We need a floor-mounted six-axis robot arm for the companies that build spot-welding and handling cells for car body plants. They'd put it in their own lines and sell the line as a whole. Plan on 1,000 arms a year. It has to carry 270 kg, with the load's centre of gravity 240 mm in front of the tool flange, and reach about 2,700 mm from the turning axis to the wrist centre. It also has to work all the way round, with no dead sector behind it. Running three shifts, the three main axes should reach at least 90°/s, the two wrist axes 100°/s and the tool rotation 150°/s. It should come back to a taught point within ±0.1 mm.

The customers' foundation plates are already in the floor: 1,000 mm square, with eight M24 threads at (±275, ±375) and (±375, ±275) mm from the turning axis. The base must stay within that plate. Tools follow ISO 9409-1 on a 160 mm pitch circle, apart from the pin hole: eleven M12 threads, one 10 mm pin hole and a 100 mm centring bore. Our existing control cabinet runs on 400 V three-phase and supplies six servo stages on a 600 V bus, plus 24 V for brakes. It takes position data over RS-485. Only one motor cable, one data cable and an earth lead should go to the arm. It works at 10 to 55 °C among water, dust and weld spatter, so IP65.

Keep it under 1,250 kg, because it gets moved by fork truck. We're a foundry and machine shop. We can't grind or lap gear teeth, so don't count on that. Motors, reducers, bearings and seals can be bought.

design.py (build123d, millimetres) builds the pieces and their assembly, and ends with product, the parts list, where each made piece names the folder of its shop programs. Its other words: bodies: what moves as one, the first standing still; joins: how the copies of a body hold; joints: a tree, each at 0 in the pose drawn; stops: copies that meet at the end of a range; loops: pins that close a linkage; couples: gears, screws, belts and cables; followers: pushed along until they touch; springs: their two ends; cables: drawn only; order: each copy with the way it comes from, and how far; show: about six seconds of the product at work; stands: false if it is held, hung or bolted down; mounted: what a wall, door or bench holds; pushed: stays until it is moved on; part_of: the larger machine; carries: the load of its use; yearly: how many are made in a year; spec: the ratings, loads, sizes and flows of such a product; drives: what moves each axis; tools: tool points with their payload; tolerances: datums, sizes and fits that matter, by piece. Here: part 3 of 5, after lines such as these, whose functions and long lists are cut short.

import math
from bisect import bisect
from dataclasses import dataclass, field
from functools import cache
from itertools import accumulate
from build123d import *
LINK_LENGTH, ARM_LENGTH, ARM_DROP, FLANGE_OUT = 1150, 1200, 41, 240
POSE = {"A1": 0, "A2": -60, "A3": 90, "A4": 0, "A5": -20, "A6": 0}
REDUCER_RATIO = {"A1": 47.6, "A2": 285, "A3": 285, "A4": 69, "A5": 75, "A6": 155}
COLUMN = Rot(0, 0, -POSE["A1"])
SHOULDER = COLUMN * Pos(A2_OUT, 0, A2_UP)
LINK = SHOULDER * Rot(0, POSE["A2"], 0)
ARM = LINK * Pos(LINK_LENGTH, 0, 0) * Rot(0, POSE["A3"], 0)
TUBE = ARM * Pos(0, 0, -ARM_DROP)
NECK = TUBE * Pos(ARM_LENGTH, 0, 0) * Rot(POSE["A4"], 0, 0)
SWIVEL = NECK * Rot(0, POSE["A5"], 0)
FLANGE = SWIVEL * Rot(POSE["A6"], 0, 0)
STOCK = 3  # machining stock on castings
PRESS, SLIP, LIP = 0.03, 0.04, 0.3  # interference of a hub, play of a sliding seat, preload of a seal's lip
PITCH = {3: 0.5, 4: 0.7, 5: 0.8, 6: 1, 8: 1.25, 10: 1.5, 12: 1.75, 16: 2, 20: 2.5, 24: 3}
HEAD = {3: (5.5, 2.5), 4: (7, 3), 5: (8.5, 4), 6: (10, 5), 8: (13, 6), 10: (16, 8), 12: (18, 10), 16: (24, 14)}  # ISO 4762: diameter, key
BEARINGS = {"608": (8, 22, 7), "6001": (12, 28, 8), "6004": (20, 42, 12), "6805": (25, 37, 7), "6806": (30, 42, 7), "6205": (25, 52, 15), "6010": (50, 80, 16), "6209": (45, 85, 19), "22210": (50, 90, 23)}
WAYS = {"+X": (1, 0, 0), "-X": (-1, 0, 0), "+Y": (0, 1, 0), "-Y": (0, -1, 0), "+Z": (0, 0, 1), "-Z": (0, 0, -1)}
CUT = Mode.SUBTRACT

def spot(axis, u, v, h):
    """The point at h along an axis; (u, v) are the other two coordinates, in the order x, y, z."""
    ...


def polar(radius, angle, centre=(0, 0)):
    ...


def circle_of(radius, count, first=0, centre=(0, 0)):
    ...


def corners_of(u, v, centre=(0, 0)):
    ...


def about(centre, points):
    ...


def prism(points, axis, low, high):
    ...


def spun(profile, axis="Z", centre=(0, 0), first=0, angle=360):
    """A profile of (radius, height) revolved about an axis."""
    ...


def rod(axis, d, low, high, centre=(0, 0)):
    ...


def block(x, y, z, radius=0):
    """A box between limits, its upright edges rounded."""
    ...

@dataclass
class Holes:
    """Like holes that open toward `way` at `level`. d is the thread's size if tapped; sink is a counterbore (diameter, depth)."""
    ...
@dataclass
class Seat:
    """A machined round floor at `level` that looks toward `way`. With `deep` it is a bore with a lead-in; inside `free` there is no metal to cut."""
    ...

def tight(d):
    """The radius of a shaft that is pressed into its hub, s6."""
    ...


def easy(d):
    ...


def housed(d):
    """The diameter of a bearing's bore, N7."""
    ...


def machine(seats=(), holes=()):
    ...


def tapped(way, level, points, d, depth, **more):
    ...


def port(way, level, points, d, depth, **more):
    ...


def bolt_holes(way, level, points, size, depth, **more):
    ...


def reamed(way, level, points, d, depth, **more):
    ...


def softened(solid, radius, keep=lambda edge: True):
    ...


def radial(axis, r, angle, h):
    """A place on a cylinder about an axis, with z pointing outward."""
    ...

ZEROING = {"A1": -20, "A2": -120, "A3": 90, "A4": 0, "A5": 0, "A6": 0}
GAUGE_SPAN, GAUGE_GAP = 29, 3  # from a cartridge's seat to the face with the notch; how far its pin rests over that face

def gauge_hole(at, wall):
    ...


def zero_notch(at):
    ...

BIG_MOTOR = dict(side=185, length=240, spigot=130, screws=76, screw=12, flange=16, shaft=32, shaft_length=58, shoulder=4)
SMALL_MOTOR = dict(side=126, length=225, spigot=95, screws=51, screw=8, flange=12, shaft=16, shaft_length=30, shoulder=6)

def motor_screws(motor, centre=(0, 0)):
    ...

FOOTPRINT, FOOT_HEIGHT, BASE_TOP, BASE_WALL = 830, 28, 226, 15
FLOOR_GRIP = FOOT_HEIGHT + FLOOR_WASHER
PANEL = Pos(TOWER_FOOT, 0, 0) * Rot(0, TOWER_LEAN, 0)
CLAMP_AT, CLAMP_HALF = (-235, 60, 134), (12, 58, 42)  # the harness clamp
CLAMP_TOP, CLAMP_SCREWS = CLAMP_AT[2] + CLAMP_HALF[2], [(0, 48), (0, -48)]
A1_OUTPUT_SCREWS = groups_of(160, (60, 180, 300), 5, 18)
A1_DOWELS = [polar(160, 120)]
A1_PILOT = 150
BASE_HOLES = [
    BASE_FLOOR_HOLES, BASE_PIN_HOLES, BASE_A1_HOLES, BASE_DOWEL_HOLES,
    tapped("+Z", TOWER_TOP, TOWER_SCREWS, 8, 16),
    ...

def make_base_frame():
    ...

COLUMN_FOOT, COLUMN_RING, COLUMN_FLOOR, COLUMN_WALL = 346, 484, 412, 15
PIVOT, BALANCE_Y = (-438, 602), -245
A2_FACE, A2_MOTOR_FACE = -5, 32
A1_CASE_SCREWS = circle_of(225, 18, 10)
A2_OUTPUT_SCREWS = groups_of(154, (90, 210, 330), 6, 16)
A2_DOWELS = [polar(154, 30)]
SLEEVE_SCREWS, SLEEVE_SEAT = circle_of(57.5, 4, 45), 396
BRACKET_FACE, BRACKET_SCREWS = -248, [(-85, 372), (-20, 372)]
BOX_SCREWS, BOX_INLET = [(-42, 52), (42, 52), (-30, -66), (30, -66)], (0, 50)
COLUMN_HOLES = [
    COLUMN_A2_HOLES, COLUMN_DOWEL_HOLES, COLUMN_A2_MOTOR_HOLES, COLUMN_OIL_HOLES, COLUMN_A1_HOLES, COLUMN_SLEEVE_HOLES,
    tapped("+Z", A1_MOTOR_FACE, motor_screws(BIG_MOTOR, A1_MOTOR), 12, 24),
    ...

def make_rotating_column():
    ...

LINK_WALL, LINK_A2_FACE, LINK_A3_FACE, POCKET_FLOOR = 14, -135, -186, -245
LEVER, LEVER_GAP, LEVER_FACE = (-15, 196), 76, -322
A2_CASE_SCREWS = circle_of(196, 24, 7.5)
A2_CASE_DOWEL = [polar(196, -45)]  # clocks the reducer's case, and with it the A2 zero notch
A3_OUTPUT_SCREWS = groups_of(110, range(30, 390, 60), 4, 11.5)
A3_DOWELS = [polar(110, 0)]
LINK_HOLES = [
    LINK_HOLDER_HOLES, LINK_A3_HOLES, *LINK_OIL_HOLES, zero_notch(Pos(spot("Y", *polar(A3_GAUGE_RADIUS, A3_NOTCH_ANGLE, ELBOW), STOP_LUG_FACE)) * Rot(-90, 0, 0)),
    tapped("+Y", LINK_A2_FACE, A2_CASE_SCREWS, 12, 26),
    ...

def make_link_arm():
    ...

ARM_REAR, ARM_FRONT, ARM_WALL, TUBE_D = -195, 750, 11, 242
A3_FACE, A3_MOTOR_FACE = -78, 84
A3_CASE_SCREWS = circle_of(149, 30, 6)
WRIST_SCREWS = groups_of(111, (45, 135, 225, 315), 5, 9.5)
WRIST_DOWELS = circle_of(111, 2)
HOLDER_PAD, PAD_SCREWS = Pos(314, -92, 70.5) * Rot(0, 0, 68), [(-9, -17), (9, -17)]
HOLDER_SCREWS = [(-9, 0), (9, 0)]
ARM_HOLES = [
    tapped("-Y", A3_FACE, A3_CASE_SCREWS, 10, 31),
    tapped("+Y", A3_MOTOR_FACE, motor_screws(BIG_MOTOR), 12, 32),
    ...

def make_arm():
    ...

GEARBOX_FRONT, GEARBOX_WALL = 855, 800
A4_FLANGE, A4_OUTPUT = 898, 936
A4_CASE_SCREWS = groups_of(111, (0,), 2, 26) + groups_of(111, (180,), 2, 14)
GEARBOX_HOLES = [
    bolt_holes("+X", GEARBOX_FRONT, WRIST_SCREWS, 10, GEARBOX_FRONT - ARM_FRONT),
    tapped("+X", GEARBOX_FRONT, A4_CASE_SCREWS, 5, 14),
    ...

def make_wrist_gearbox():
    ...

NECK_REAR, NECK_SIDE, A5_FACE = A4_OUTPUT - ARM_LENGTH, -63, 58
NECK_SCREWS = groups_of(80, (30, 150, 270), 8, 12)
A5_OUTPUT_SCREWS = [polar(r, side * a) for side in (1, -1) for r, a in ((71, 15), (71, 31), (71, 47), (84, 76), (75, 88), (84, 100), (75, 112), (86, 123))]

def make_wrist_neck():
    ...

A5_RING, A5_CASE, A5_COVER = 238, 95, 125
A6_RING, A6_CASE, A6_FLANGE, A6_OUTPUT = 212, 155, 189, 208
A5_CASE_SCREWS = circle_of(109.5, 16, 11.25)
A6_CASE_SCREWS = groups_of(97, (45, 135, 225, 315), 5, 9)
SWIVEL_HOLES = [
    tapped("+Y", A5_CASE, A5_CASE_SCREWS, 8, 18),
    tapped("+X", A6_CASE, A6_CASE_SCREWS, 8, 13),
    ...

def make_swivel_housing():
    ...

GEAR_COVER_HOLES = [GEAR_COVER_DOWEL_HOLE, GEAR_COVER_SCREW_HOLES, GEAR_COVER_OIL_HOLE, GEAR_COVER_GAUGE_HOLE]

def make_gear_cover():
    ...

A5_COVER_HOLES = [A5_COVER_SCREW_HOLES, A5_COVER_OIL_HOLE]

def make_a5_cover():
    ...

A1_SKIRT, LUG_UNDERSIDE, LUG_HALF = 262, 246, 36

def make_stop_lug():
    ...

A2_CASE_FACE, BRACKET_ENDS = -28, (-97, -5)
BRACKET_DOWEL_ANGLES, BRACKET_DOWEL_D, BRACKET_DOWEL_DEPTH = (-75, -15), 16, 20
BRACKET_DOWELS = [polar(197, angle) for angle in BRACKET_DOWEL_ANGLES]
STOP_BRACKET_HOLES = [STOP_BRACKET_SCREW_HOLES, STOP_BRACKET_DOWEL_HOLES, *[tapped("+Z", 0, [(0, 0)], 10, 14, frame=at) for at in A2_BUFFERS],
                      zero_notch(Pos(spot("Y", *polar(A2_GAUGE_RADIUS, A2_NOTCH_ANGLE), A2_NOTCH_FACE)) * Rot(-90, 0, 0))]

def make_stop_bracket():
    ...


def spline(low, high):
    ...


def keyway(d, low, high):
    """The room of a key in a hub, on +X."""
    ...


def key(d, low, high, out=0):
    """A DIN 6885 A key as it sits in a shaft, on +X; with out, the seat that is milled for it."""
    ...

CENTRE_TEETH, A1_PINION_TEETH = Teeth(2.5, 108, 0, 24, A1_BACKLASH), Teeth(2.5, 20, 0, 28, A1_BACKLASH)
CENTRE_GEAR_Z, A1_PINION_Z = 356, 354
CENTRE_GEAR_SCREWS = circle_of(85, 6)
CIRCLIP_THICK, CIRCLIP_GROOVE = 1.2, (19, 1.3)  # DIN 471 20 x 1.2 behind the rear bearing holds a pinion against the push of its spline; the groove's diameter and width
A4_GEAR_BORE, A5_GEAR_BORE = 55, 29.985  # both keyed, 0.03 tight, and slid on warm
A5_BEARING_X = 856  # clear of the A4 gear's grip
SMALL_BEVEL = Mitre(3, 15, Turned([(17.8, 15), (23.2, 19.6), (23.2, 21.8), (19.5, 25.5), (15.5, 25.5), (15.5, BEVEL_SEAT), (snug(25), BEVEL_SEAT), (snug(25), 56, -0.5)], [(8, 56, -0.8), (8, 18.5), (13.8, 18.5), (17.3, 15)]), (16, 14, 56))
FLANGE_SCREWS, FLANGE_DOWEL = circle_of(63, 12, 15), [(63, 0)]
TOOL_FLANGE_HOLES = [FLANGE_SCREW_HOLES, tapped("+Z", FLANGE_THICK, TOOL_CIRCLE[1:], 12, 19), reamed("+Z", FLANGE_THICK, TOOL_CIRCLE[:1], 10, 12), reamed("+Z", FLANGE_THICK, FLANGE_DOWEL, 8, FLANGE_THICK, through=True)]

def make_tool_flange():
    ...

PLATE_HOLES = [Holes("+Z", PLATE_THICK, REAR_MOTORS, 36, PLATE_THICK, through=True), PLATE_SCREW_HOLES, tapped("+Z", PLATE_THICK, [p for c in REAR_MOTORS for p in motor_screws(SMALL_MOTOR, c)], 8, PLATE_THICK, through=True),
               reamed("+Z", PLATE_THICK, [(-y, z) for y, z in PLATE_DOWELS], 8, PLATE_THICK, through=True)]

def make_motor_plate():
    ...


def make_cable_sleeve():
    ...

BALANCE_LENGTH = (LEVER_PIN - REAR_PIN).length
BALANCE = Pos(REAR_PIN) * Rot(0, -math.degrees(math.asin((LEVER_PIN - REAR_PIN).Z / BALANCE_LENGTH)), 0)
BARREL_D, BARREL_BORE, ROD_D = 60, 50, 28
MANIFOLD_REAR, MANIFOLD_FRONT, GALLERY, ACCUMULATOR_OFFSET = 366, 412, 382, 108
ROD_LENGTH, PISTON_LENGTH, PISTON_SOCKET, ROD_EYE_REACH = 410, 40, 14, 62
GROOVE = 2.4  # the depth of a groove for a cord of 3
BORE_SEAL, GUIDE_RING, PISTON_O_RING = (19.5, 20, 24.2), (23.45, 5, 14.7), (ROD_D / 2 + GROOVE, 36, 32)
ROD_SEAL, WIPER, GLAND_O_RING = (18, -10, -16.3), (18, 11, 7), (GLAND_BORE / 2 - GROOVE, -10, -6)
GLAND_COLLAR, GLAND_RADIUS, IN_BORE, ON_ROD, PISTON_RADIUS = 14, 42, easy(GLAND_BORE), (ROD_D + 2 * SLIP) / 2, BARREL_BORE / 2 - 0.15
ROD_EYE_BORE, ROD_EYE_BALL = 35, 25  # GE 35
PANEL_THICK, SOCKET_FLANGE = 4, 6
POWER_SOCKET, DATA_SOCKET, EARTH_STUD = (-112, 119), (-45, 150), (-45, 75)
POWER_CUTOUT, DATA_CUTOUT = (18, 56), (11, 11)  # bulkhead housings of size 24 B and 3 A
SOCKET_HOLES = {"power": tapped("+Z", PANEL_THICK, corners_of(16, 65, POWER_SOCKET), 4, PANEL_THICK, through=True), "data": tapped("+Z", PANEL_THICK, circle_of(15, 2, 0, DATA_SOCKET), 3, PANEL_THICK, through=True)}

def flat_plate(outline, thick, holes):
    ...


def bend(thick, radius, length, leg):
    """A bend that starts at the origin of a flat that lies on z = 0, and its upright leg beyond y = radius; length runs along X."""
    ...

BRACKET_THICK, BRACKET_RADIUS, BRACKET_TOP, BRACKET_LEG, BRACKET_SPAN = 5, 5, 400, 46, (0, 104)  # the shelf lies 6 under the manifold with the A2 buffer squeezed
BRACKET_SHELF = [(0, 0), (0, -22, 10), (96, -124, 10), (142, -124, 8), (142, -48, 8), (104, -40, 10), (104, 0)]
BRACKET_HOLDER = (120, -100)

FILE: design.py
BRACKET_SCREW_HOLES = bolt_holes("-Y", BRACKET_RADIUS, [(-x, BRACKET_TOP - z) for x, z in BRACKET_SCREWS], 10, BRACKET_THICK)
BRACKET_HOLDER_HOLES = bolt_holes("+Z", BRACKET_THICK, about(BRACKET_HOLDER, HOLDER_SCREWS), 6, BRACKET_THICK)


@cache
def make_conduit_bracket():
    with BuildPart() as bracket:
        add(prism(BRACKET_SHELF, "Z", 0, BRACKET_THICK))
        add(bend(BRACKET_THICK, BRACKET_RADIUS, BRACKET_SPAN, BRACKET_LEG))
        machine(holes=[BRACKET_SCREW_HOLES, BRACKET_HOLDER_HOLES])
    return bracket.part


RISER_THICK, RISER_OUTLINE = 12, [(u, v, 5) for u, v in corners_of(20, 22)]
RISER_HOLES = bolt_holes("+Z", RISER_THICK, HOLDER_SCREWS, 6, RISER_THICK)


@cache
def make_holder_riser():
    return flat_plate(RISER_OUTLINE, RISER_THICK, [RISER_HOLES])


ANGLE_THICK, ANGLE_HALF, ANGLE_FOOT, ANGLE_LEG, ANGLE_MIDDLE = 5, 18, 28, 73, 61
ANGLE_FOOT_HOLES = bolt_holes("+Z", ANGLE_THICK, PAD_SCREWS, 6, ANGLE_THICK)
ANGLE_LEG_HOLES = bolt_holes("-Y", ANGLE_THICK, about((0, ANGLE_MIDDLE), HOLDER_SCREWS), 6, ANGLE_THICK)


@cache
def make_holder_plate():
    with BuildPart() as plate:
        add(block((-ANGLE_HALF, ANGLE_HALF), (-ANGLE_FOOT, 0), (0, ANGLE_THICK)))
        add(bend(ANGLE_THICK, ANGLE_THICK, (-ANGLE_HALF, ANGLE_HALF), ANGLE_LEG))
        machine(holes=[ANGLE_FOOT_HOLES, ANGLE_LEG_HOLES])
    return plate.part

BOX_HALF, BOX_HEIGHT, BOX_WALL, BOX_FLOOR, LID_THICK = (68, 82), 50, 7, 5, 3
GASKET_WIDTH, GASKET_GAP, GASKET_THICK = 4, 2, 3
BOARD_SIZE, BOARD_CENTRE, BOARD_THICK, BOARD_LIFT = (116, 82), (0, -17), 1.6, 12
BOARD_SCREWS, LID_SCREWS = corners_of(52, 36), corners_of(56, 70)
HEADERS, HEADER_TOP = [(11 * (k - 3), 22) for k in range(7)], 9
BOX_INLET_SEAT = Seat("-Z", BOX_FLOOR + 1, 36, BOX_FLOOR + 1, centre=BOX_INLET, name="inlet")
BOX_SCREW_HOLES = bolt_holes("+Z", BOX_FLOOR, BOX_SCREWS, 5, BOX_FLOOR)
BOX_BOARD_HOLES = tapped("+Z", BOARD_LIFT, about(BOARD_CENTRE, BOARD_SCREWS), 3, 6)
BOX_HOLES = [BOX_SCREW_HOLES, BOX_BOARD_HOLES, tapped("+Z", BOX_HEIGHT, LID_SCREWS, 5, 12)]
LID_HOLES = bolt_holes("+Z", LID_THICK, LID_SCREWS, 5, LID_THICK)
BOARD_HOLES = Holes("+Z", BOARD_THICK, BOARD_SCREWS, 3.2, BOARD_THICK, through=True)


def box_outline(inset=0):
    return [(u, v, 12 - inset) for u, v in corners_of(BOX_HALF[0] - inset, BOX_HALF[1] - inset)]


@cache
def box_casting():
    with BuildPart() as box:
        add(prism(box_outline(), "Z", -STOCK, BOX_HEIGHT + STOCK))
        add(softened(prism(box_outline(BOX_WALL), "Z", BOX_FLOOR, 2 * BOX_HEIGHT), 2), mode=CUT)
        add([rod("Z", 15, 0, BOX_HEIGHT + STOCK, p) for p in LID_SCREWS])
        add([rod("Z", 8, 0, BOARD_LIFT + STOCK, p) for p in BOX_BOARD_HOLES.points])
    return box.part


@cache
def make_converter_box():
    with BuildPart() as box:
        add(box_casting())
        add([prism(box_outline(-1), "Z", *span) for span in ((-STOCK, 0), (BOX_HEIGHT, BOX_HEIGHT + STOCK))], mode=CUT)
        add(prism(box_outline(-1), "Z", BOX_HEIGHT - GASKET_GAP, BOX_HEIGHT) - prism(box_outline(GASKET_WIDTH), "Z", 0, 60), mode=CUT)  # ledge of the gasket
        add([rod("Z", 10, BOARD_LIFT, BOARD_LIFT + STOCK, p) for p in BOX_BOARD_HOLES.points], mode=CUT)
        machine([BOX_INLET_SEAT], BOX_HOLES)
    return box.part


@cache
def make_converter_lid():
    return flat_plate(box_outline(), LID_THICK, [LID_HOLES])


@cache
def make_converter_board():
    return flat_plate(corners_of(BOARD_SIZE[0] / 2, BOARD_SIZE[1] / 2), BOARD_THICK, [BOARD_HOLES])


# ================================================================ bought: reducers
def aim(way, x=0, y=0, z=0, spin=0):
    """A place whose z points along a way; its x is the first of the other two axes."""
    return Plane((x, y, z), x_dir=spot(way, 1, 0, 0), z_dir=WAYS[way]).location * Rot(0, 0, spin)


def pilot(d):
    """The radius of a spigot that slides into a bore of d."""
    return (d - SLIP - d / 2500) / 2


def lip_seal(inner, outer, back, front):
    """The profile of a radial seal: its casing, and a lip that is drawn into the shaft by its preload."""
    way = math.copysign(1, front - back)
    return [(inner - LIP, back), (outer, back), (outer, front), (inner + 1, front), (inner + 1, back + 2 * way), (inner - LIP, back + 2 * way)]


A1_CASE_HOLES = bolt_holes("-Z", A1_SKIRT, A1_CASE_SCREWS, 16, COLUMN_FOOT - A1_SKIRT)
A2_CASE_HOLES = bolt_holes("+Y", A2_CASE_FACE, A2_CASE_SCREWS, 12, A2_CASE_FACE - LINK_A2_FACE)
A2_CASE_DOWEL_HOLES = [reamed("+Y", A2_CASE_FACE, BRACKET_DOWELS, BRACKET_DOWEL_D, BRACKET_DOWEL_DEPTH), reamed("-Y", LINK_A2_FACE, A2_CASE_DOWEL, 12, 20)]
A3_CASE_HOLES = bolt_holes("-Y", -160, A3_CASE_SCREWS, 10, A3_FACE + 160)
A4_CASE_HOLES = bolt_holes("+X", A4_FLANGE, WRIST_SCREWS, 10, A4_FLANGE - GEARBOX_FRONT)
A4_HOLDING_HOLES = bolt_holes("+X", A4_FLANGE, A4_CASE_SCREWS, 5, A4_FLANGE - GEARBOX_FRONT, sink=(9.5, 7))
A6_CASE_HOLES = bolt_holes("+X", A6_FLANGE, A6_CASE_SCREWS, 8, A6_FLANGE - A6_CASE)
# A1 drains at the lowest point of its oil; A2 and A3 have a drain and a filler, one over the other with the link arm upright and the arm level
OIL_PORTS = {name: [port("+Z", 0, [(0, 0)], 12, 13 + sunk, sink=(19, sunk), frame=radial(axis, r, angle, h)) for angle in angles] for name, axis, r, h, sunk, angles in (
    ("A1 reducer case", "Z", 208, 252, 1, (100,)), ("A2 reducer case", "Y", 212, -110, 6, (0, 180)), ("A3 reducer case", "Y", 163, -135, 1, (96, 276)))}
A4_NOTCH, A6_NOTCH = radial("X", 92, ZEROING["A4"], 909), radial("X", 80, ZEROING["A6"], 186)
CASE_GAUGES = {f"{axis} reducer case": gauge_hole(at * Pos(0, 0, GAUGE_SPAN), GAUGE_SPAN) for axis, at in (("A4", A4_NOTCH), ("A6", A6_NOTCH))}
A4_NOSE = (A4_GEAR_BORE + PRESS) / 2
SKIRT_NOTCHES = [block((222, 250), (-20, 20), (250, 303), 5).moved(Rot(0, 0, 20 * k)) for k in range(18)]

# Each part of a two-stage cycloidal reducer: its axis, profile, holes and grams. The case carries the pin ring and both main bearings,
# the output the discs and cranks
REDUCERS = {
    "A1 reducer case": ("Z", [(185.5, 244), (197, 244), (197, 234), (208, 234), (208, A1_SKIRT), (242, A1_SKIRT, -1.5), (242, COLUMN_FOOT, -1), (pilot(400), COLUMN_FOOT), (pilot(400), 355, -1), (190, 355), (190, 347), (185.5, 347)], [A1_CASE_HOLES, *OIL_PORTS["A1 reducer case"]], 43000),
    "A1 reducer seal": ("Z", lip_seal(185, 197, 235, 244), [], 150),
    "A1 reducer output": ("Z", [(52, 219), (pilot(A1_PILOT), 219, -1), (pilot(A1_PILOT), BASE_TOP), (185, BASE_TOP, -1), (185, 346), (100, 346), (100, 338), (76, 338), (76, 296), (60, 296), (60, 285), (52, 285)],
                          [tapped("-Z", BASE_TOP, A1_OUTPUT_SCREWS, 16, 30), reamed("-Z", BASE_TOP, A1_DOWELS, 12, 20)], 68000),
    "A1 reducer sleeve seal": ("Z", lip_seal(50, 60, 295, 285), [], 50),
    "A1 reducer input": ("Z", [(52, 297), (75.5, 297), (75.5, 339), (95, 339), (95, CENTRE_GEAR_Z), (pilot(150), CENTRE_GEAR_Z), (pilot(150), 368, -1), (52, 368)], [tapped("+Z", CENTRE_GEAR_Z, CENTRE_GEAR_SCREWS, 8, 17, through=True)], 5500),
    "A2 reducer case": ("Y", [(172.5, -38), (181, -38), (181, A2_CASE_FACE), (212, A2_CASE_FACE, -1.5), (212, LINK_A2_FACE, -1), (pilot(352), LINK_A2_FACE), (pilot(352), -142, -1), (10, -142), (10, -139), (172.5, -139)], [A2_CASE_HOLES, *A2_CASE_DOWEL_HOLES, *OIL_PORTS["A2 reducer case"]], 35000),
    "A2 reducer seal": ("Y", lip_seal(172, 181, -29, -38), [], 120),
    "A2 reducer output": ("Y", [(22.5, 1), (pilot(270), 1, -1), (pilot(270), A2_FACE), (172, A2_FACE, -1), (172, -138), (22.5, -138)], [tapped("+Y", A2_FACE, A2_OUTPUT_SCREWS, 16, 32), reamed("+Y", A2_FACE, A2_DOWELS, 12, 20)], 68000),
    "A2 reducer input": ("Y", [(0, -28), (16, -28), (16, 24, -1), (22, 24, -1), (22, -138), (0, -138)], [], 1400),
    "A3 reducer case": ("Y", [(22.5, -79), (31, -79), (31, -71), (pilot(270), -71, -1), (pilot(270), A3_FACE), (163, A3_FACE), (163, -111), (162, -112), (163, -113), (163, -160, -1), (140, -160), (140, -172), (138, -172), (138, -162), (128, -162), (128, -86), (22.5, -86)],
                        [A3_CASE_HOLES, *OIL_PORTS["A3 reducer case"]], 20000),
    "A3 reducer input seal": ("Y", lip_seal(22, 31, -71, -79), [], 25),  # keeps the oil out of the hollow arm
    "A3 reducer seal": ("Y", lip_seal(127.5, 138, -171, -162), [], 100),
    "A3 reducer output": ("Y", [(22.5, -87), (127.5, -87), (127.5, LINK_A3_FACE, -1), (pilot(160), LINK_A3_FACE), (pilot(160), -193, -1), (10, -193), (10, -170), (22.5, -170)],
                          [tapped("-Y", LINK_A3_FACE, A3_OUTPUT_SCREWS, 12, 26), reamed("-Y", LINK_A3_FACE, A3_DOWELS, 12, 20)], 31000),
    "A3 reducer input": ("Y", [(0, 24), (16, 24), (16, 76, -1), (22, 76, -1), (22, 10), (15, 0), (15, -60), (22, -66), (22, -165), (0, -165)], [], 2000),
    "A4 reducer case": ("X", [(28, GEARBOX_FRONT), (121, GEARBOX_FRONT, -0.5), (121, A4_FLANGE, -1), (102, A4_FLANGE), (102, 931), (100, 931), (100, 924), (92.5, 924), (92.5, 864), (28, 864)],
                        [A4_CASE_HOLES, A4_HOLDING_HOLES, reamed("-X", GEARBOX_FRONT, WRIST_DOWELS, 8, 14), CASE_GAUGES["A4 reducer case"]], 8500),
    "A4 reducer seal": ("X", lip_seal(92, 100, 935, 924), [], 70),
    "A4 reducer output": ("X", [(28, 865), (92, 865), (92, A4_OUTPUT), (pilot(110), A4_OUTPUT), (pilot(110), 941, -0.5), (28, 941)], [tapped("+X", A4_OUTPUT, NECK_SCREWS, 10, 20), zero_notch(A4_NOTCH)], 11000),
    "A4 reducer input": ("X", [(21.25, 829), (A4_NOSE, 829, -0.5), (A4_NOSE, 849), (31, 849), (31, 854), (27.5, 854), (27.5, 930), (17, 930),
                               (17, A5_BEARING_X + 7), (housed(42) / 2, A5_BEARING_X + 7), (housed(42) / 2, A5_BEARING_X), (21.25, A5_BEARING_X)], [], 1100),
    "A5 reducer case": ("Y", [(94.5, 68), (97.5, 68), (97.5, 62), (pilot(200), 62, -0.5), (pilot(200), A5_CASE), (119, A5_CASE, -0.5), (119, A5_COVER, -0.5), (90, A5_COVER), (90, 128), (8, 128), (8, 124.5), (94.5, 124.5)], [bolt_holes("+Y", A5_COVER, A5_CASE_SCREWS, 8, A5_COVER - A5_CASE)], 4600),
    "A5 reducer seal": ("Y", lip_seal(94, 97.5, 62, 68), [], 30),
    "A5 reducer output": ("Y", [(28, 53), (pilot(100), 53, -0.5), (pilot(100), A5_FACE), (94, A5_FACE), (94, 124), (15.5, 124), (15.5, 86), (28, 86)], [tapped("-Y", A5_FACE, A5_OUTPUT_SCREWS, 8, 19)], 11500),
    "A5 reducer input": ("Y", [(0, 57), (tight(30), 57, -0.5), (tight(30), 84), (20, 84), (20, 85.5), (15, 85.5), (15, 124), (0, 124)], [], 350),
    "A6 reducer case": ("X", [(16.5, 150), (pilot(110), 150, -0.5), (pilot(110), A6_CASE), (106, A6_CASE, -0.5), (106, A6_FLANGE, -1), (89, A6_FLANGE), (89, 206), (87, 206), (87, 199), (80.5, 199), (80.5, 172), (16.5, 172)], [A6_CASE_HOLES, CASE_GAUGES["A6 reducer case"]], 6000),
    "A6 reducer seal": ("X", lip_seal(80, 87, 206, 199), [], 40),
    "A6 reducer output": ("X", [(16.5, 173), (80, 173), (80, A6_OUTPUT), (pilot(90), A6_OUTPUT), (pilot(90), 213, -0.5), (0, 213), (0, 202), (16.5, 202)],
                          [tapped("+X", A6_OUTPUT, FLANGE_SCREWS, 10, 18), reamed("+X", A6_OUTPUT, FLANGE_DOWEL, 8, 14), zero_notch(A6_NOTCH)], 4800),
    "A6 reducer input": ("X", [(0, 132), (tight(16), 132, -0.5), (tight(16), 168), (16, 168), (16, 200), (0, 200)], [], 260),
}
REDUCER_CUTS = {"A1 reducer case": SKIRT_NOTCHES, "A2 reducer input": [keyway(32, -28, 24).moved(aim("+Y"))], "A3 reducer input": [keyway(32, 24, 76).moved(aim("+Y"))]}
FACE_SEALS = {  # the O-ring in a face: its bore, the way the face looks, and the face
    "A1 reducer case": [(410, "+Z", COLUMN_FOOT)], "A2 reducer case": [(360, "-Y", LINK_A2_FACE)], "A2 reducer output": [(278, "+Y", A2_FACE)],
    "A3 reducer case": [(278, "+Y", A3_FACE)], "A3 reducer output": [(175, "-Y", LINK_A3_FACE)], "A4 reducer output": [(125, "+X", A4_OUTPUT)],
    "A5 reducer case": [(195, "+Y", A5_COVER)], "A5 reducer output": [(110, "-Y", A5_FACE)], "A6 reducer case": [(125, "-X", A6_CASE)],
    "Main motor housing": [(140, "-Z", 0)], "Wrist motor housing": [(105, "-Z", 0)],
}


def on_face(way, level):
    return aim(way, *spot(way, 0, 0, level))


def face_grooves(name):
    return [ring(bore - 1, bore + 7, GROOVE).moved(on_face(way, level) * Pos(0, 0, -GROOVE)) for bore, way, level in FACE_SEALS[name]]


INPUT_BEARINGS = {"A1": (82, 300), "A2": (28, -100), "A3": (28, -150), "A4": (33, 900), "A5": (21, 100), "A6": (22, 185)}  # radius and place
REDUCER_KEYS = {"A4 reducer input": key(55, 831, 849).moved(aim("+X")), "A5 reducer input": key(30, 61, 81).moved(aim("+Y")), "A6 reducer input": key(16, 140, 160).moved(aim("+X"))}


@cache
def reducer_part(name):
    axis, profile, holes, _ = REDUCERS[name]
    with BuildPart() as part:
        add(spun(profile, axis))
        r, low = INPUT_BEARINGS[name[:2]]
        if name.endswith("input"):
            add(spun([(r - 8, low), (r, low), (r, low + 10), (r - 8, low + 10)], axis))
        if name.endswith("output"):
            add(rod(axis, 2 * r + 0.2, low - 0.05, low + 10.05), mode=CUT)
        if name in CASE_GAUGES:
            add(softened(rod("Z", 24, -22, 0), 1).moved(CASE_GAUGES[name].frame))
        if name in OIL_PORTS:
            add([rod("Z", 8, -40, 0).moved(hole.frame) for hole in OIL_PORTS[name]], mode=CUT)
        if name in REDUCER_CUTS:
            add(REDUCER_CUTS[name], mode=CUT)
        if name in FACE_SEALS:
            add(face_grooves(name), mode=CUT)
        if name in REDUCER_KEYS:
            add(REDUCER_KEYS[name])
        machine(holes=holes)
    return part.part


# ================================================================ bought: servo motors; the flange lies on z = 0 and the shaft points to -z
MOTORS = {"Main": BIG_MOTOR, "Wrist": SMALL_MOTOR}
LEAD_D = {("Main", "power"): 14, ("Wrist", "power"): 11, ("Main", "signal"): 6.5, ("Wrist", "signal"): 6.5}


def motor_zones(m):
    """Radius of the stator's bore and of the housing's; where the stator, the brake and the resolver end."""
    return 0.26 * m["side"], 0.43 * m["side"], 0.6 * m["length"], 0.78 * m["length"], m["length"] - 10


def motor_holes(m):
    return bolt_holes("+Z", m["flange"], motor_screws(m), m["screw"], m["flange"])


def socket_places(m, turn):
    """Where the power socket and the signal socket stand on the +X side: one behind the other if they point across the motor, else side by side."""
    side, length = m["side"], m["length"]
    if turn % 180:
        return [aim("+X", side / 2, y * side, 0.7 * length, turn) for y in (0.14, -0.14)]
    y = 0.16 * side * (1 if turn else -1)
    return [aim("+X", side / 2, y, 0.66 * length, turn), aim("+X", 0.44 * side, y, 0.9 * length, turn)]


@cache
def motor_housing(kind):
    m = MOTORS[kind]
    half, length, relief = m["side"] / 2, m["length"], m["screws"] - m["screw"] - 1
    _, bore, _, brake, resolver = motor_zones(m)
    fluted = [(a * u, b * v, r) for a, b, turn in ((1, 1, 1), (-1, 1, -1), (-1, -1, 1), (1, -1, -1)) for u, v, r in ((half, relief, 3), (relief, relief, m["screw"]), (relief, half, 3))[::turn]]
    with BuildPart() as housing:
        add(prism([(u, v, -0.045 * m["side"]) for u, v in corners_of(half, half)], "Z", 0, m["flange"]))
        add(prism(fluted, "Z", m["flange"], brake + 6))
        add(softened(prism([(u, v, -0.16 * m["side"]) for u, v in corners_of(0.88 * half, 0.88 * half)], "Z", brake + 6, length), 4, lambda e: e.center().Z > length - 1))
        add(spun([(0, length), (22, length), (21, length + 16, 4), (0, length + 17)]))  # cap over the shaft's end
        add(block((-23, 23), (-1.5, 1.5), (length + 13, length + 18)), mode=CUT)
        for centre in corners_of(0.56 * half, 0.56 * half):  # screws of the resolver's cover
            add(rod("Z", 8.5, length, length + 3, centre))
            add(prism(about(centre, hexagon(4)), "Z", length, length + 3), mode=CUT)
        add(spun([(0, 0), (pilot(m["spigot"]), 0), (pilot(m["spigot"]), -4, -0.8), (0, -4)]))
        add([prism(corners_of(half + 2, half + 2), "Z", z, z + 1) - prism([(u * 0.99, v * 0.99, r) for u, v, r in fluted], "Z", z, z + 1) for z in (0.17 * length, 0.56 * length)], mode=CUT)
        journal = m["shaft"] / 2 + 4.1
        add(spun([(0, -5), (journal, -5), (journal, 24), (bore, 24), (bore, brake), (0.6 * bore, brake), (0.6 * bore, resolver), (0, resolver)]), mode=CUT)
        add(face_grooves(f"{kind} motor housing"), mode=CUT)
        machine(holes=[motor_holes(m)])
    return housing.part


@cache
def motor_ring(kind, which):
    """The stator, the holding brake or the resolver."""
    m = MOTORS[kind]
    gap, bore, stator, brake, resolver = motor_zones(m)
    inner, outer, low, high = {"stator": (gap, bore, 24, stator), "brake": (m["shaft"] / 2 + 4.3, bore, stator + 8, brake), "resolver": (m["shaft"] / 2 + 4.3, 0.6 * bore, brake + 10, resolver)}[which]
    return spun([(inner, low), (outer, low), (outer, high), (inner, high)])


MOTOR_END_HOLE = tapped("-Z", -BIG_MOTOR["shaft_length"], [(0, 0)], 8, 19)


@cache
def motor_rotor(kind):
    m = MOTORS[kind]
    gap, _, stator, _, resolver = motor_zones(m)
    r, end, shoulder = m["shaft"] / 2, -m["shaft_length"], -m["shoulder"]
    with BuildPart() as rotor:
        add(spun([(0, shoulder), (r + 4, shoulder), (r + 4, 24.05), (r + 10, 24.05), (r + 10, 32), (gap - 0.8, 32), (gap - 0.8, stator - 8), (r + 4, stator - 8), (r + 4, resolver - 0.05), (0, resolver - 0.05)]))
        if kind == "Main":
            add([spun([(0, end), (easy(m["shaft"]), end, -1), (easy(m["shaft"]), shoulder), (0, shoulder)]), key(m["shaft"], end + 10, -8)])
            machine(holes=[MOTOR_END_HOLE])
        else:
            add(spline(end, shoulder).solid())
    return rotor.part


@cache
def motor_socket(d):
    """An angled socket that swivels on the housing; its thread points to +X."""
    high = d / 2 + 2
    with BuildPart() as socket:
        add(spun([(0, 0), (d / 2 + 1, 0), (d / 2 + 1, 4), (d / 2, 4), (d / 2, d + 3, d / 2 - 2), (0, d + 3)]))
        add([rod("X", d - 2, 0, 0.9 * d, (0, high)), rod("X", d - 5, 0, 0.9 * d + 10, (0, high))])
    return socket.part


def plug_place(d):
    return aim("+X", 0.9 * d, 0, d / 2 + 2)


@cache
def motor_plug(d):
    return spun([(d / 2 - 2.5, 0), (d / 2, 0, -1), (d / 2, 0.7 * d), (d / 2 - 2, 0.7 * d), (d / 2 - 2, 1.5 * d), (d / 2 - 1, 1.5 * d), (d / 2 - 1, 1.8 * d), (d / 2 - 6, 2 * d), (0, 2 * d), (0, 11), (d / 2 - 2.5, 11)])


# ================================================================ bought: standard parts
def hexagon(across):
    return circle_of(across / math.sqrt(3), 6)


@cache
def cap_screw(d, length):
    wide, socket = HEAD[d]
    with BuildPart() as screw:
        add(spun([(0, -length), (d / 2, -length, -min(0.6, 0.12 * d)), (d / 2, 0), (wide / 2, 0), (wide / 2, d, -0.09 * d), (0, d)]))
        add(prism(hexagon(socket), "Z", 0.45 * d, d), mode=CUT)
    return screw.part


@cache
def floor_bolt():
    # M24 x 65, drawn down to the floor without the 33 mm that lie in the cell's foundation plate
    with BuildPart() as bolt:
        add(prism(hexagon(36), "Z", 0, 15))
        add(spun([(0, 0), (21, 0), (21, 12.7), (18, 15), (0, 15)]), mode=Mode.INTERSECT)
        add(rod("Z", 24, -FLOOR_GRIP, 0))
    return bolt.part


@cache
def ring(bore, outside, width):
    return spun([(bore / 2, 0), (outside / 2, 0), (outside / 2, width), (bore / 2, width)])


def bearing_ring(size, which):
    """The inner ring carries the row of balls or rollers, which runs in the outer ring's track."""
    bore, outside, width = BEARINGS[size]
    land, track = (bore + 0.22 * (outside - bore)) / 2, (bore + 0.32 * (outside - bore)) / 2
    r, gap = (bore / 2, 0) if which == "inner" else (outside / 2, 0.03)
    race = [(land + 4 * gap, 0), (land + 4 * gap, width / 8 - gap), (track + gap, width / 8 - gap)]
    return spun([(r, width), (r, 0), *race, *((x, width - z) for x, z in race[::-1])])


@cache
def shaft_seal(bore, outside):
    casing = outside / 2 + 0.1
    return spun([(bore / 2 + 1, 0), (casing, 0), (casing, 7), (casing - 1.6, 7), (casing - 1.6, 2), (bore / 2 + 2, 2), (bore / 2 + 2, 6), (bore / 2 - LIP, 6), (bore / 2 - LIP, 4.5)])


@cache
def o_ring(bore, cord):
    return Solid.make_torus((bore + cord) / 2, cord / 2)


@cache
def dowel(d, length):
    return spun([(0, 0), (d / 2, 0, -d / 10), (d / 2, length, -d / 10), (0, length)])


DIAMOND_LAND, PIN_PRESS = 0.15, 0.025  # the width of a diamond pin's lands, in diameters, and the interference of its r6 shank
DOWEL_POSITION, LONG_CASTINGS = 0.05, {"Arm": 0.1, "Link arm": 0.15}  # the zone in which a dowel's hole lies, and where it is wider


@cache
def diamond_pin(d, length, shank):
    """A round shank to press in, and a head that bears only on two lands, toward +Y and -Y."""
    land, r = DIAMOND_LAND * d / 2, d / 2
    with BuildPart() as pin:
        add(spun([(0, shank), (easy(d), shank), (easy(d), length, -d / 10), (0, length)]))
        add(prism([(0.7 * r, 0), (land, r), (-land, r), (-0.7 * r, 0), (-land, -r), (land, -r)], "Z", shank, length), mode=Mode.INTERSECT)
        add(spun([(0, 0), (r + PIN_PRESS / 2, 0, -d / 10), (r + PIN_PRESS / 2, shank), (0, shank)]))
    return pin.part


def relieved(way, level, p, toward=(0, 0)):
    """The place of a diamond pin at p, which gives way along the line to the pilot or the round dowel."""
    return Plane(spot(way, *p, level), x_dir=spot(way, toward[0] - p[0], toward[1] - p[1], 0), z_dir=WAYS[way]).location


@cache
def circlip():
    """DIN 471 20 x 1.2, as it sits in its groove."""
    r = CIRCLIP_GROOVE[0] / 2
    with BuildPart() as clip:
        add([rod("Z", 2 * r + 4, 0, CIRCLIP_THICK, (-0.6, 0)), block((r - 2, r + 4), (-5, 5), (0, CIRCLIP_THICK), 2)])
        add([rod("Z", 2 * r, 0, CIRCLIP_THICK), block((0, r + 4), (-1, 1), (0, CIRCLIP_THICK))], mode=CUT)
        add([rod("Z", 2, 0, CIRCLIP_THICK, (r + 1.7, side * 3)) for side in (1, -1)], mode=CUT)
    return clip.part


@cache
def loose_key(d, length):
    return key(d, 0, length)


PLUG_STUD = 10.5  # 12 of thread, less the sealing ring


@cache
def screw_plug(d):
    """DIN 908, with its sealing ring."""
    high, socket = {12: (4.5, 6), 18: (5.5, 8)}[d]
    with BuildPart() as plug:
        add(spun([(0, -PLUG_STUD), (d / 2, -PLUG_STUD, -0.8), (d / 2, 0), (d / 2 + 2.5, 0), (d / 2 + 2.5, high, -0.6), (0, high)]))
        add(prism(hexagon(socket), "Z", -2, high), mode=CUT)
    return plug.part


@cache
def fitting(d, across, height, stud=12):
    """A valve, coupling, breather or cartridge: a stud, a hexagon and a round cap."""
    with BuildPart() as part:
        add(spun([(0, -stud), (d / 2, -stud, -0.6), (d / 2, 0), (across / 2 - 1.5, 0), (across / 2 - 1.5, height, 1.5), (0, height)]))
        add(prism(hexagon(across), "Z", 0, 0.35 * height))
    return part.part


@cache
def cartridge(span):
    """A zeroing cartridge, with its pin drawn back by its spring."""
    tip = GAUGE_GAP - span
    with BuildPart() as part:
        add(fitting(12, 19, 14))
        add(spun([(0, tip), (2, tip + 2), (2, tip + 8), (3, tip + 8), (3, 0), (0, 0)]))
    return part.part


@cache
def buffer(d, high, thread, length):
    return spun([(0, -length), (thread / 2, -length, -0.6), (thread / 2, 0), (d / 2, 0), (d / 2, high, d / 8), (0, high)])


@cache
def bore_seal():
    floor, low, high = BORE_SEAL
    lip = BARREL_BORE / 2 + 2 * LIP
    return spun([(floor, low + 0.1), (PISTON_RADIUS, low + 0.1), (lip, low + 1.3), (lip, high - 1.3), (PISTON_RADIUS, high - 0.1), (floor, high - 0.1)])


@cache
def rod_seal():
    """A U-cup whose lips face the oil."""
    floor, heel, mouth = ROD_SEAL
    r = ROD_D / 2
    return spun([(r + 0.05, heel), (floor, heel), (floor + LIP, mouth + 0.5), (floor - 0.8, mouth + 0.5), (r + 2, heel - 2.8), (r + 0.8, mouth + 0.5), (r - LIP, mouth + 0.5)])


@cache
def wiper():
    floor, front, back = WIPER
    r = ROD_D / 2
    return spun([(r + 0.6, back), (floor + 0.1, back), (floor + 0.1, front), (r - LIP, front), (r - LIP, front - 0.8)])


@cache
def accumulator():
    with BuildPart() as part:
        add(spun([(5, -12), (9, -12, -1), (9, 0), (19, 0), (19, 20), (61, 30, 48), (61, 152, 52), (17, 160), (17, 166), (0, 166), (0, 0), (5, 0)]))
        add([prism(hexagon(41), "Z", 3, 17), prism(hexagon(24), "Z", 166, 176)])
        add(spun([(60.2, 92), (62, 91), (62, 95), (60.2, 94)]), mode=CUT)  # weld seam of the shell
    return part.part


@cache
def pressure_gauge():
    with BuildPart() as gauge:
        add(spun([(0, -12), (6, -12, -0.6), (6, 0), (7, 0), (7, 12), (32, 12, 3), (32, 38), (34, 38), (34, 44, -1), (29, 44), (29, 41), (0, 41)]))
        add([prism(hexagon(17), "Z", 0, 9), prism([(-6, -1.5), (24, 0), (-6, 1.5)], "Z", 41, 42), rod("Z", 6, 41, 43)])
    return gauge.part


@cache
def rod_eye(which):
    """A rod end with a spherical plain bearing; its pin lies along Z and its stud points to -X."""
    if which == "ball":
        return rod("Z", 46.8, -ROD_EYE_BALL / 2, ROD_EYE_BALL / 2) - rod("Z", ROD_EYE_BORE, -20, 20)
    with BuildPart() as eye:
        add(spun([(0, -10.5), (41, -10.5, 2), (41, 10.5, 2), (0, 10.5)]))
        add(spun([(0, -ROD_EYE_REACH - 26), (10, -ROD_EYE_REACH - 26, -1), (10, -ROD_EYE_REACH), (19, -ROD_EYE_REACH), (19, -47), (13, -39), (10, -30), (0, -30)], "X"))
        add(rod("Z", 47, -14, 14), mode=CUT)
    return eye.part


BELLOWS_LENGTH, BELLOWS_FOLDS = BALANCE_LENGTH - ROD_EYE_REACH + 14 - MANIFOLD_FRONT - 1, 12
FOLD_CREST, FOLD_ROOT = 43, 24  # radii; the folds are deep enough for the rod's whole stroke


@cache
def bellows():
    step = (BELLOWS_LENGTH - 48) / BELLOWS_FOLDS / 2
    cuff = GLAND_RADIUS - 0.6
    wave = [(cuff, 0), (cuff, 12), (GLAND_RADIUS, 24)] + [(FOLD_CREST if k % 2 else FOLD_ROOT, 24 + k * step) for k in range(1, 2 * BELLOWS_FOLDS + 1)] + [(18.7, BELLOWS_LENGTH - 13), (18.7, BELLOWS_LENGTH)]
    with BuildPart() as boot:
        add(spun(wave + [(r + 2, z + (1.5 if k == 2 else 0)) for k, (r, z) in enumerate(wave[::-1], 1)]))
        add([ring(2 * r + 2, 2 * r + 6, 7).moved(Pos(0, 0, z)) for r, z in ((cuff, 2), (18.7, BELLOWS_LENGTH - 9))])  # its two band clamps
    return boot.part


CONDUIT_D, HOLDER_AXIS, HOLDER_HALF = 55, 41, 17
HOLDER_HOLES = tapped("-Z", 0, HOLDER_SCREWS, 6, 11)


@cache
def conduit_holder():
    with BuildPart() as holder:
        add(prism([(-20, 0), (20, 0), (28, 30), (-28, 30)], "X", 2 - HOLDER_HALF, HOLDER_HALF - 2))
        add(spun([(0, -25), (31, -25, -1), (31, -HOLDER_HALF), (37, -HOLDER_HALF, 3), (37, HOLDER_HALF, 3), (31, HOLDER_HALF), (31, 25, -1), (0, 25)], "X", (0, HOLDER_AXIS)))
        add(rod("X", CONDUIT_D + 1, -30, 30, (0, HOLDER_AXIS)), mode=CUT)
        machine(holes=[HOLDER_HOLES])
    return holder.part


@cache
def conduit_end():
    return spun([(22, -16), (24, -16, -1), (24, 0), (35, 0), (35, 16, 3), (28, 16), (28, 4), (22, 4)])


GROMMET_HOLES = {"power": (0, 7), "signal": (0, -8)}


@cache
def grommet():
    """Grips the A6 leads where they enter the arm, so that no slack works its way in."""
    with BuildPart() as part:
        add(spun([(0, -12), (18.5, -12, -1), (18.5, 0), (22, 0), (22, 3, 1), (0, 3)]))
        add([rod("Z", LEAD_D["Wrist", lead], -12, 3, centre) for lead, centre in GROMMET_HOLES.items()], mode=CUT)
    return part.part


LEAD_CLAMP_HALF, LEAD_CLAMP_HIGH, LEAD_CLAMP_SEATS = (22, 10), 20, {"power": -12, "signal": 12}
LEAD_CLAMP_HOLE = bolt_holes("+Z", LEAD_CLAMP_HIGH, [(0, 0)], 6, LEAD_CLAMP_HIGH)


@cache
def lead_clamp():
    """Holds the slack of the A6 leads on the outside of the arm."""
    x, y = LEAD_CLAMP_HALF
    with BuildPart() as clamp:
        add(block((-x, x), (-y, y), (0, LEAD_CLAMP_HIGH), 3))
        add([rod("Y", LEAD_D["Wrist", lead], -y, y, (seat, LEAD_CLAMP_HIGH / 2)) for lead, seat in LEAD_CLAMP_SEATS.items()], mode=CUT)
        machine(holes=[LEAD_CLAMP_HOLE])
    return clamp.part


IN_INLET = [polar(11, 180 - 50 * k) for k in range(len(HEADERS))]
IN_SLEEVE = dict(zip(("A3", "A2", "data", "A1", "earth", "A6", "A5", "A4"), circle_of(27, 8)))
SLEEVE_LEADS = {"data": 6.5, "earth": 7, **{axis: LEAD_D["Main" if axis < "A4" else "Wrist", "power"] for axis in POSE}}


@cache
def box_grommet():
    """Seals the inlet of the converter box and grips its seven leads."""
    with BuildPart() as part:
        add(spun([(0, -8), (18.5, -8, -1), (18.5, BOX_FLOOR), (22, BOX_FLOOR), (22, BOX_FLOOR + 2.5, 1), (0, BOX_FLOOR + 2.5)]))
        add([rod("Z", LEAD_D["Main", "signal"], -8, 10, centre) for centre in IN_INLET], mode=CUT)
    return part.part


@cache
def cable_comb():
    """Grips the leads at the top of the cable sleeve, so that they twist below it and not at their plugs."""
    with BuildPart() as comb:
        add(spun([(0, -18), (45.8, -18, -1.5), (45.8, 0), (0, 0)]))
        add([rod("Z", SLEEVE_LEADS[name], -18, 0, centre) for name, centre in IN_SLEEVE.items()], mode=CUT)
    return comb.part


# Between its clamp and the comb the harness lies in a slack turn of 1.3 m under the base's hub, so that A1 twists it by 145 degrees a metre
HARNESS_LOOP = [((0, 0, 215), (0, 0, 1)), ((-62, -52, 98), (0.4, 0.8, 0.7)), ((-20, -140, 55), (-1, 0.3, 0.15)), ((110, -110, 50), (-0.7, -0.7, 0)), ((150, 40, 50), (0.1, -1, 0)),
                ((70, 150, 50), (1, -0.4, 0)), ((-80, 140, 90), (1, 0.5, -0.4)), (CLAMP_AT, (1, 0, 0))]


def untwisted(stations):
    """A place at each station, its z along the way, each turned from the one before by no more than the way's bend."""
    across, places = Vector(1, 0, 0), []
    for p, towards in stations:
        ahead = Vector(towards).normalized()
        across = (across - ahead * across.dot(ahead)).normalized()
        places.append(Plane(p, x_dir=across, z_dir=ahead).location)
    return places

HARNESS = untwisted(HARNESS_LOOP)[::-1]
CLAMP_HOLES = bolt_holes("-Z", -CLAMP_HALF[2], CLAMP_SCREWS, 8, 2 * CLAMP_HALF[2])


@cache
def harness_clamp():
    """Grips the leads on the fixed side of A1, so that neither twist nor pull reaches the sockets."""
    x, y, z = CLAMP_HALF
    with BuildPart() as clamp:
        add(block((-x, x), (-y, y), (-z, z), 4))
        add([rod("Z", SLEEVE_LEADS[name], -x, x, centre).moved(Pos(-Vector(CLAMP_AT)) * HARNESS[0]) for name, centre in IN_SLEEVE.items()], mode=CUT)
        machine(holes=[CLAMP_HOLES])
    return clamp.part


@cache
def lid_gasket():
    """Drawn at its free height; the lid squeezes it by a third."""
    return prism(box_outline(0.3), "Z", 0, GASKET_THICK) - prism(box_outline(GASKET_WIDTH - 0.3), "Z", 0, GASKET_THICK)


@cache
def bulkhead_socket(kind):
    """A rectangular industrial socket with its keyed insert."""
    (u, v), centre = (POWER_CUTOUT, POWER_SOCKET) if kind == "power" else (DATA_CUTOUT, DATA_SOCKET)
    screws = [(a - centre[0], b - centre[1]) for a, b in SOCKET_HOLES[kind].points]
    wide, high = max(u + 3, abs(screws[0][0]) + 5), max(v + 3, abs(screws[0][1]) + 5)
    with BuildPart() as socket:
        add([block((-wide, wide), (-high, high), (0, SOCKET_FLANGE), 4), block((-u - 1, u + 1), (-v - 3, v + 3), (SOCKET_FLANGE, 28), 4), block((1 - u, u - 1), (1 - v, v - 1), (-26, 0), 2)])  # the last 4 are the resin that seals its back round the leads
        add(block((2 - u, u - 2), (2 - v, v - 2), (18, 30), 2) - block((u - 6, u), (v - 6, v), (0, 30)), mode=CUT)
        add([rod("Z", 5, 8, 18, (a, b)) for a in (-u / 2 + 1, u / 2 - 1) for b in range(7 - v, v - 6, 10)], mode=CUT)
        machine(holes=[bolt_holes("+Z", SOCKET_FLANGE, screws, SOCKET_HOLES[kind].d, SOCKET_FLANGE)])
    return socket.part


@cache
def blanking_plug():
    return spun([(0, -PANEL_THICK), (14.4, -PANEL_THICK, -0.8), (14.4, 0), (17, 0), (17, 3, 1.5), (0, 3.5)])


LUG_THICK, LUG_MOUTH = 1.5, (14, 0, 22)


@cache
def earth_lug():
    with BuildPart() as lug:
        add([block((-7.5, 18), (-7.5, 7.5), (0, LUG_THICK), 7), rod("Z", 8.5, 0, LUG_MOUTH[2], LUG_MOUTH[:2])])
        add(rod("Z", 8.4, 0, LUG_THICK), mode=CUT)
    return lug.part


@cache
def earth_nut():
    return prism(hexagon(13), "Z", 0, 6.8) - rod("Z", 8, 0, 7)


# ================================================================ where everything goes
ITEMS = {}
ORANGE, BLACK, BRIGHT, DARK, ZINC = "#f26a0d paint", "#1d1d1f paint", "steel", "blackened steel", "zinc steel"


def item(name, shape, about_it, **places):
    """Lists a piece: how to build it, what the shop is told, and its places in each body."""
    ITEMS[name] = (shape, about_it, [(body.replace("_", " "), at) for body, ats in places.items() for at in (ats if isinstance(ats, list) else [ats])])


def made(name, shape, material, finish, holes=(), **places):
    threads = [thread for group in holes if group.tap for thread in group.threads()]
    item(name, shape, {"folder": name.lower().replace(" ", "_"), "material": material, "finish": finish, **({"threads": threads} if threads else {})}, **places)


def unit(sold_as, grams, finish=BRIGHT, material="steel", threads=()):
    return {"bought": sold_as, "grams": grams, "finish": finish, "material": material, **({"threads": list(threads)} if threads else {})}


def stud(d, length, pitch=None):
    return [{"male": True, "d": d, "pitch": pitch or PITCH[d], "from": [0, 0, 0], "to": [0, 0, -length]}]


def on(frame, holes, lift=0):
    return [frame * at for at in holes.places(lift)]


def screws(name, d, length, finish=DARK, **places):
    item(name, lambda: cap_screw(d, length), {"bought": f"ISO4762 M{d}x{length}", "finish": finish}, **places)


def bearing(size, *fits):
    """fits: the place, the body of the outer ring and the body of the inner ring. All ball bearings have clearance C3, as most are pressed at both rings."""
    for which, k in (("outer", 1), ("inner", 2)):
        sold = {"bought": f"BEARING {size}"} if size in ("608", "6001", "6004", "6805", "6205") else unit(f"spherical roller bearing {size}" if size == "22210" else f"ball bearing {size} C3", {"6806": (14, 12), "6010": (155, 105), "6209": (250, 160), "22210": (440, 180)}[size][k - 1])
        ITEMS[f"Bearing {size} {which} ring"] = (lambda which=which: bearing_ring(size, which), sold, [(fit[k], fit[0]) for fit in fits])


def copies(name):
    shape = ITEMS[name][0]()
    return [at * shape for _, at in ITEMS[name][2]]


def every(*names):
    return [f"{name}-{k + 1}" for name in names for k in range(len(ITEMS[name][2]))]


IRON, ALUMINIUM, GEAR_STEEL, SHAFT_STEEL = "ductile iron", "aluminium A356", "case-hardening steel 16MnCr5", "alloy steel 42CrMo4"
FLOOR, ELBOW_ON_LINK, NECK_ON_TUBE = Pos(), LINK * Pos(LINK_LENGTH, 0, 0), NECK * Pos(-ARM_LENGTH, 0, 0)
PANEL_FACE = PANEL * Plane((0, 0, 0), x_dir=(0, -1, 0), z_dir=(-1, 0, 0)).location
PLATE = ARM * Plane((ARM_REAR, 0, 0), x_dir=(0, -1, 0), z_dir=(-1, 0, 0)).location
MANIFOLD = BALANCE * Plane((MANIFOLD_REAR, 0, 0), x_dir=(0, 0, 1), z_dir=(1, 0, 0)).location
PIVOT_AXIS, LEVER_AXIS = COLUMN * aim("-Y", PIVOT[0], BALANCE_Y, PIVOT[1]), LINK * aim("-Y", LEVER[0], BALANCE_Y, LEVER[1])
along_barrel = lambda x: MANIFOLD * Pos(0, 0, x - MANIFOLD_REAR)
HALF_TOOTH, A6_MESH = 180 / A1_PINION_TEETH.count, 180 / SMALL_BEVEL.count + POSE["A5"]  # turn the pinions and the A6 shaft into mesh

# castings and covers
made("Base frame", make_base_frame, IRON, BLACK, BASE_HOLES, base=FLOOR)
made("Rotating column", make_rotating_column, IRON, ORANGE, COLUMN_HOLES, column=COLUMN)
made("Link arm", make_link_arm, IRON, ORANGE, LINK_HOLES, link_arm=LINK)
made("Arm", make_arm, ALUMINIUM, ORANGE, ARM_HOLES, arm=ARM)
made("Wrist gearbox", make_wrist_gearbox, ALUMINIUM, ORANGE, GEARBOX_HOLES, arm=TUBE)
made("Wrist neck", make_wrist_neck, IRON, ORANGE, neck=NECK)
made("Swivel housing", make_swivel_housing, IRON, ORANGE, SWIVEL_HOLES, swivel=SWIVEL)
made("Gear cover", make_gear_cover, ALUMINIUM, ORANGE, GEAR_COVER_HOLES, swivel=SWIVEL)
made("A5 cover", make_a5_cover, ALUMINIUM, ORANGE, A5_COVER_HOLES, swivel=SWIVEL)
made("Stop lug", make_stop_lug, IRON, ORANGE, column=COLUMN)
made("Stop bracket", make_stop_bracket, IRON, ORANGE, STOP_BRACKET_HOLES, link_arm=LINK)
made("Motor plate", make_motor_plate, "aluminium 6061-T6", "aluminium", PLATE_HOLES, arm=PLATE)
made("Tool flange", make_tool_flange, SHAFT_STEEL, DARK, TOOL_FLANGE_HOLES, flange=FLANGE * aim("+X", A6_OUTPUT))
made("Cable sleeve", make_cable_sleeve, "aluminium 6061-T6", "aluminium", column=COLUMN * Pos(0, 0, SLEEVE_SEAT))

# reducers
REDUCER_PLACES = {  # case, output, input
    "A1": (("column", COLUMN), ("base", FLOOR), ("A1 input", COLUMN)), "A2": (("link arm", LINK), ("column", SHOULDER), ("A2 rotor", SHOULDER)),
    "A3": (("arm", ARM), ("link arm", ELBOW_ON_LINK), ("A3 rotor", ARM)), "A4": (("arm", TUBE), ("neck", NECK_ON_TUBE), ("A4 input", TUBE)),
    "A5": (("swivel", SWIVEL), ("neck", NECK), ("A5 input", NECK * Rot(0, 10, 0))), "A6": (("swivel", SWIVEL), ("flange", FLANGE), ("A6 input", SWIVEL)),
}
for axis, (case, output, entry) in REDUCER_PLACES.items():
    for part, (body, at) in (("case", case), ("seal", case), ("output", output), ("input", entry), *[("sleeve seal", output)] * (axis == "A1"), *[("input seal", case)] * (axis == "A3")):
        name = f"{axis} reducer {part}"
        finish = "black rubber" if "seal" in part else ORANGE if name == "A1 reducer case" else BRIGHT
        threads = [thread for group in REDUCERS[name][2] if group.tap for thread in group.threads()]
        item(name, lambda name=name: reducer_part(name), unit(f"cycloidal reducer with main bearings for {axis}, {REDUCER_RATIO[axis]}:1", REDUCERS[name][3], finish, "rubber FKM" if "seal" in part else "steel", threads), **{body: at})
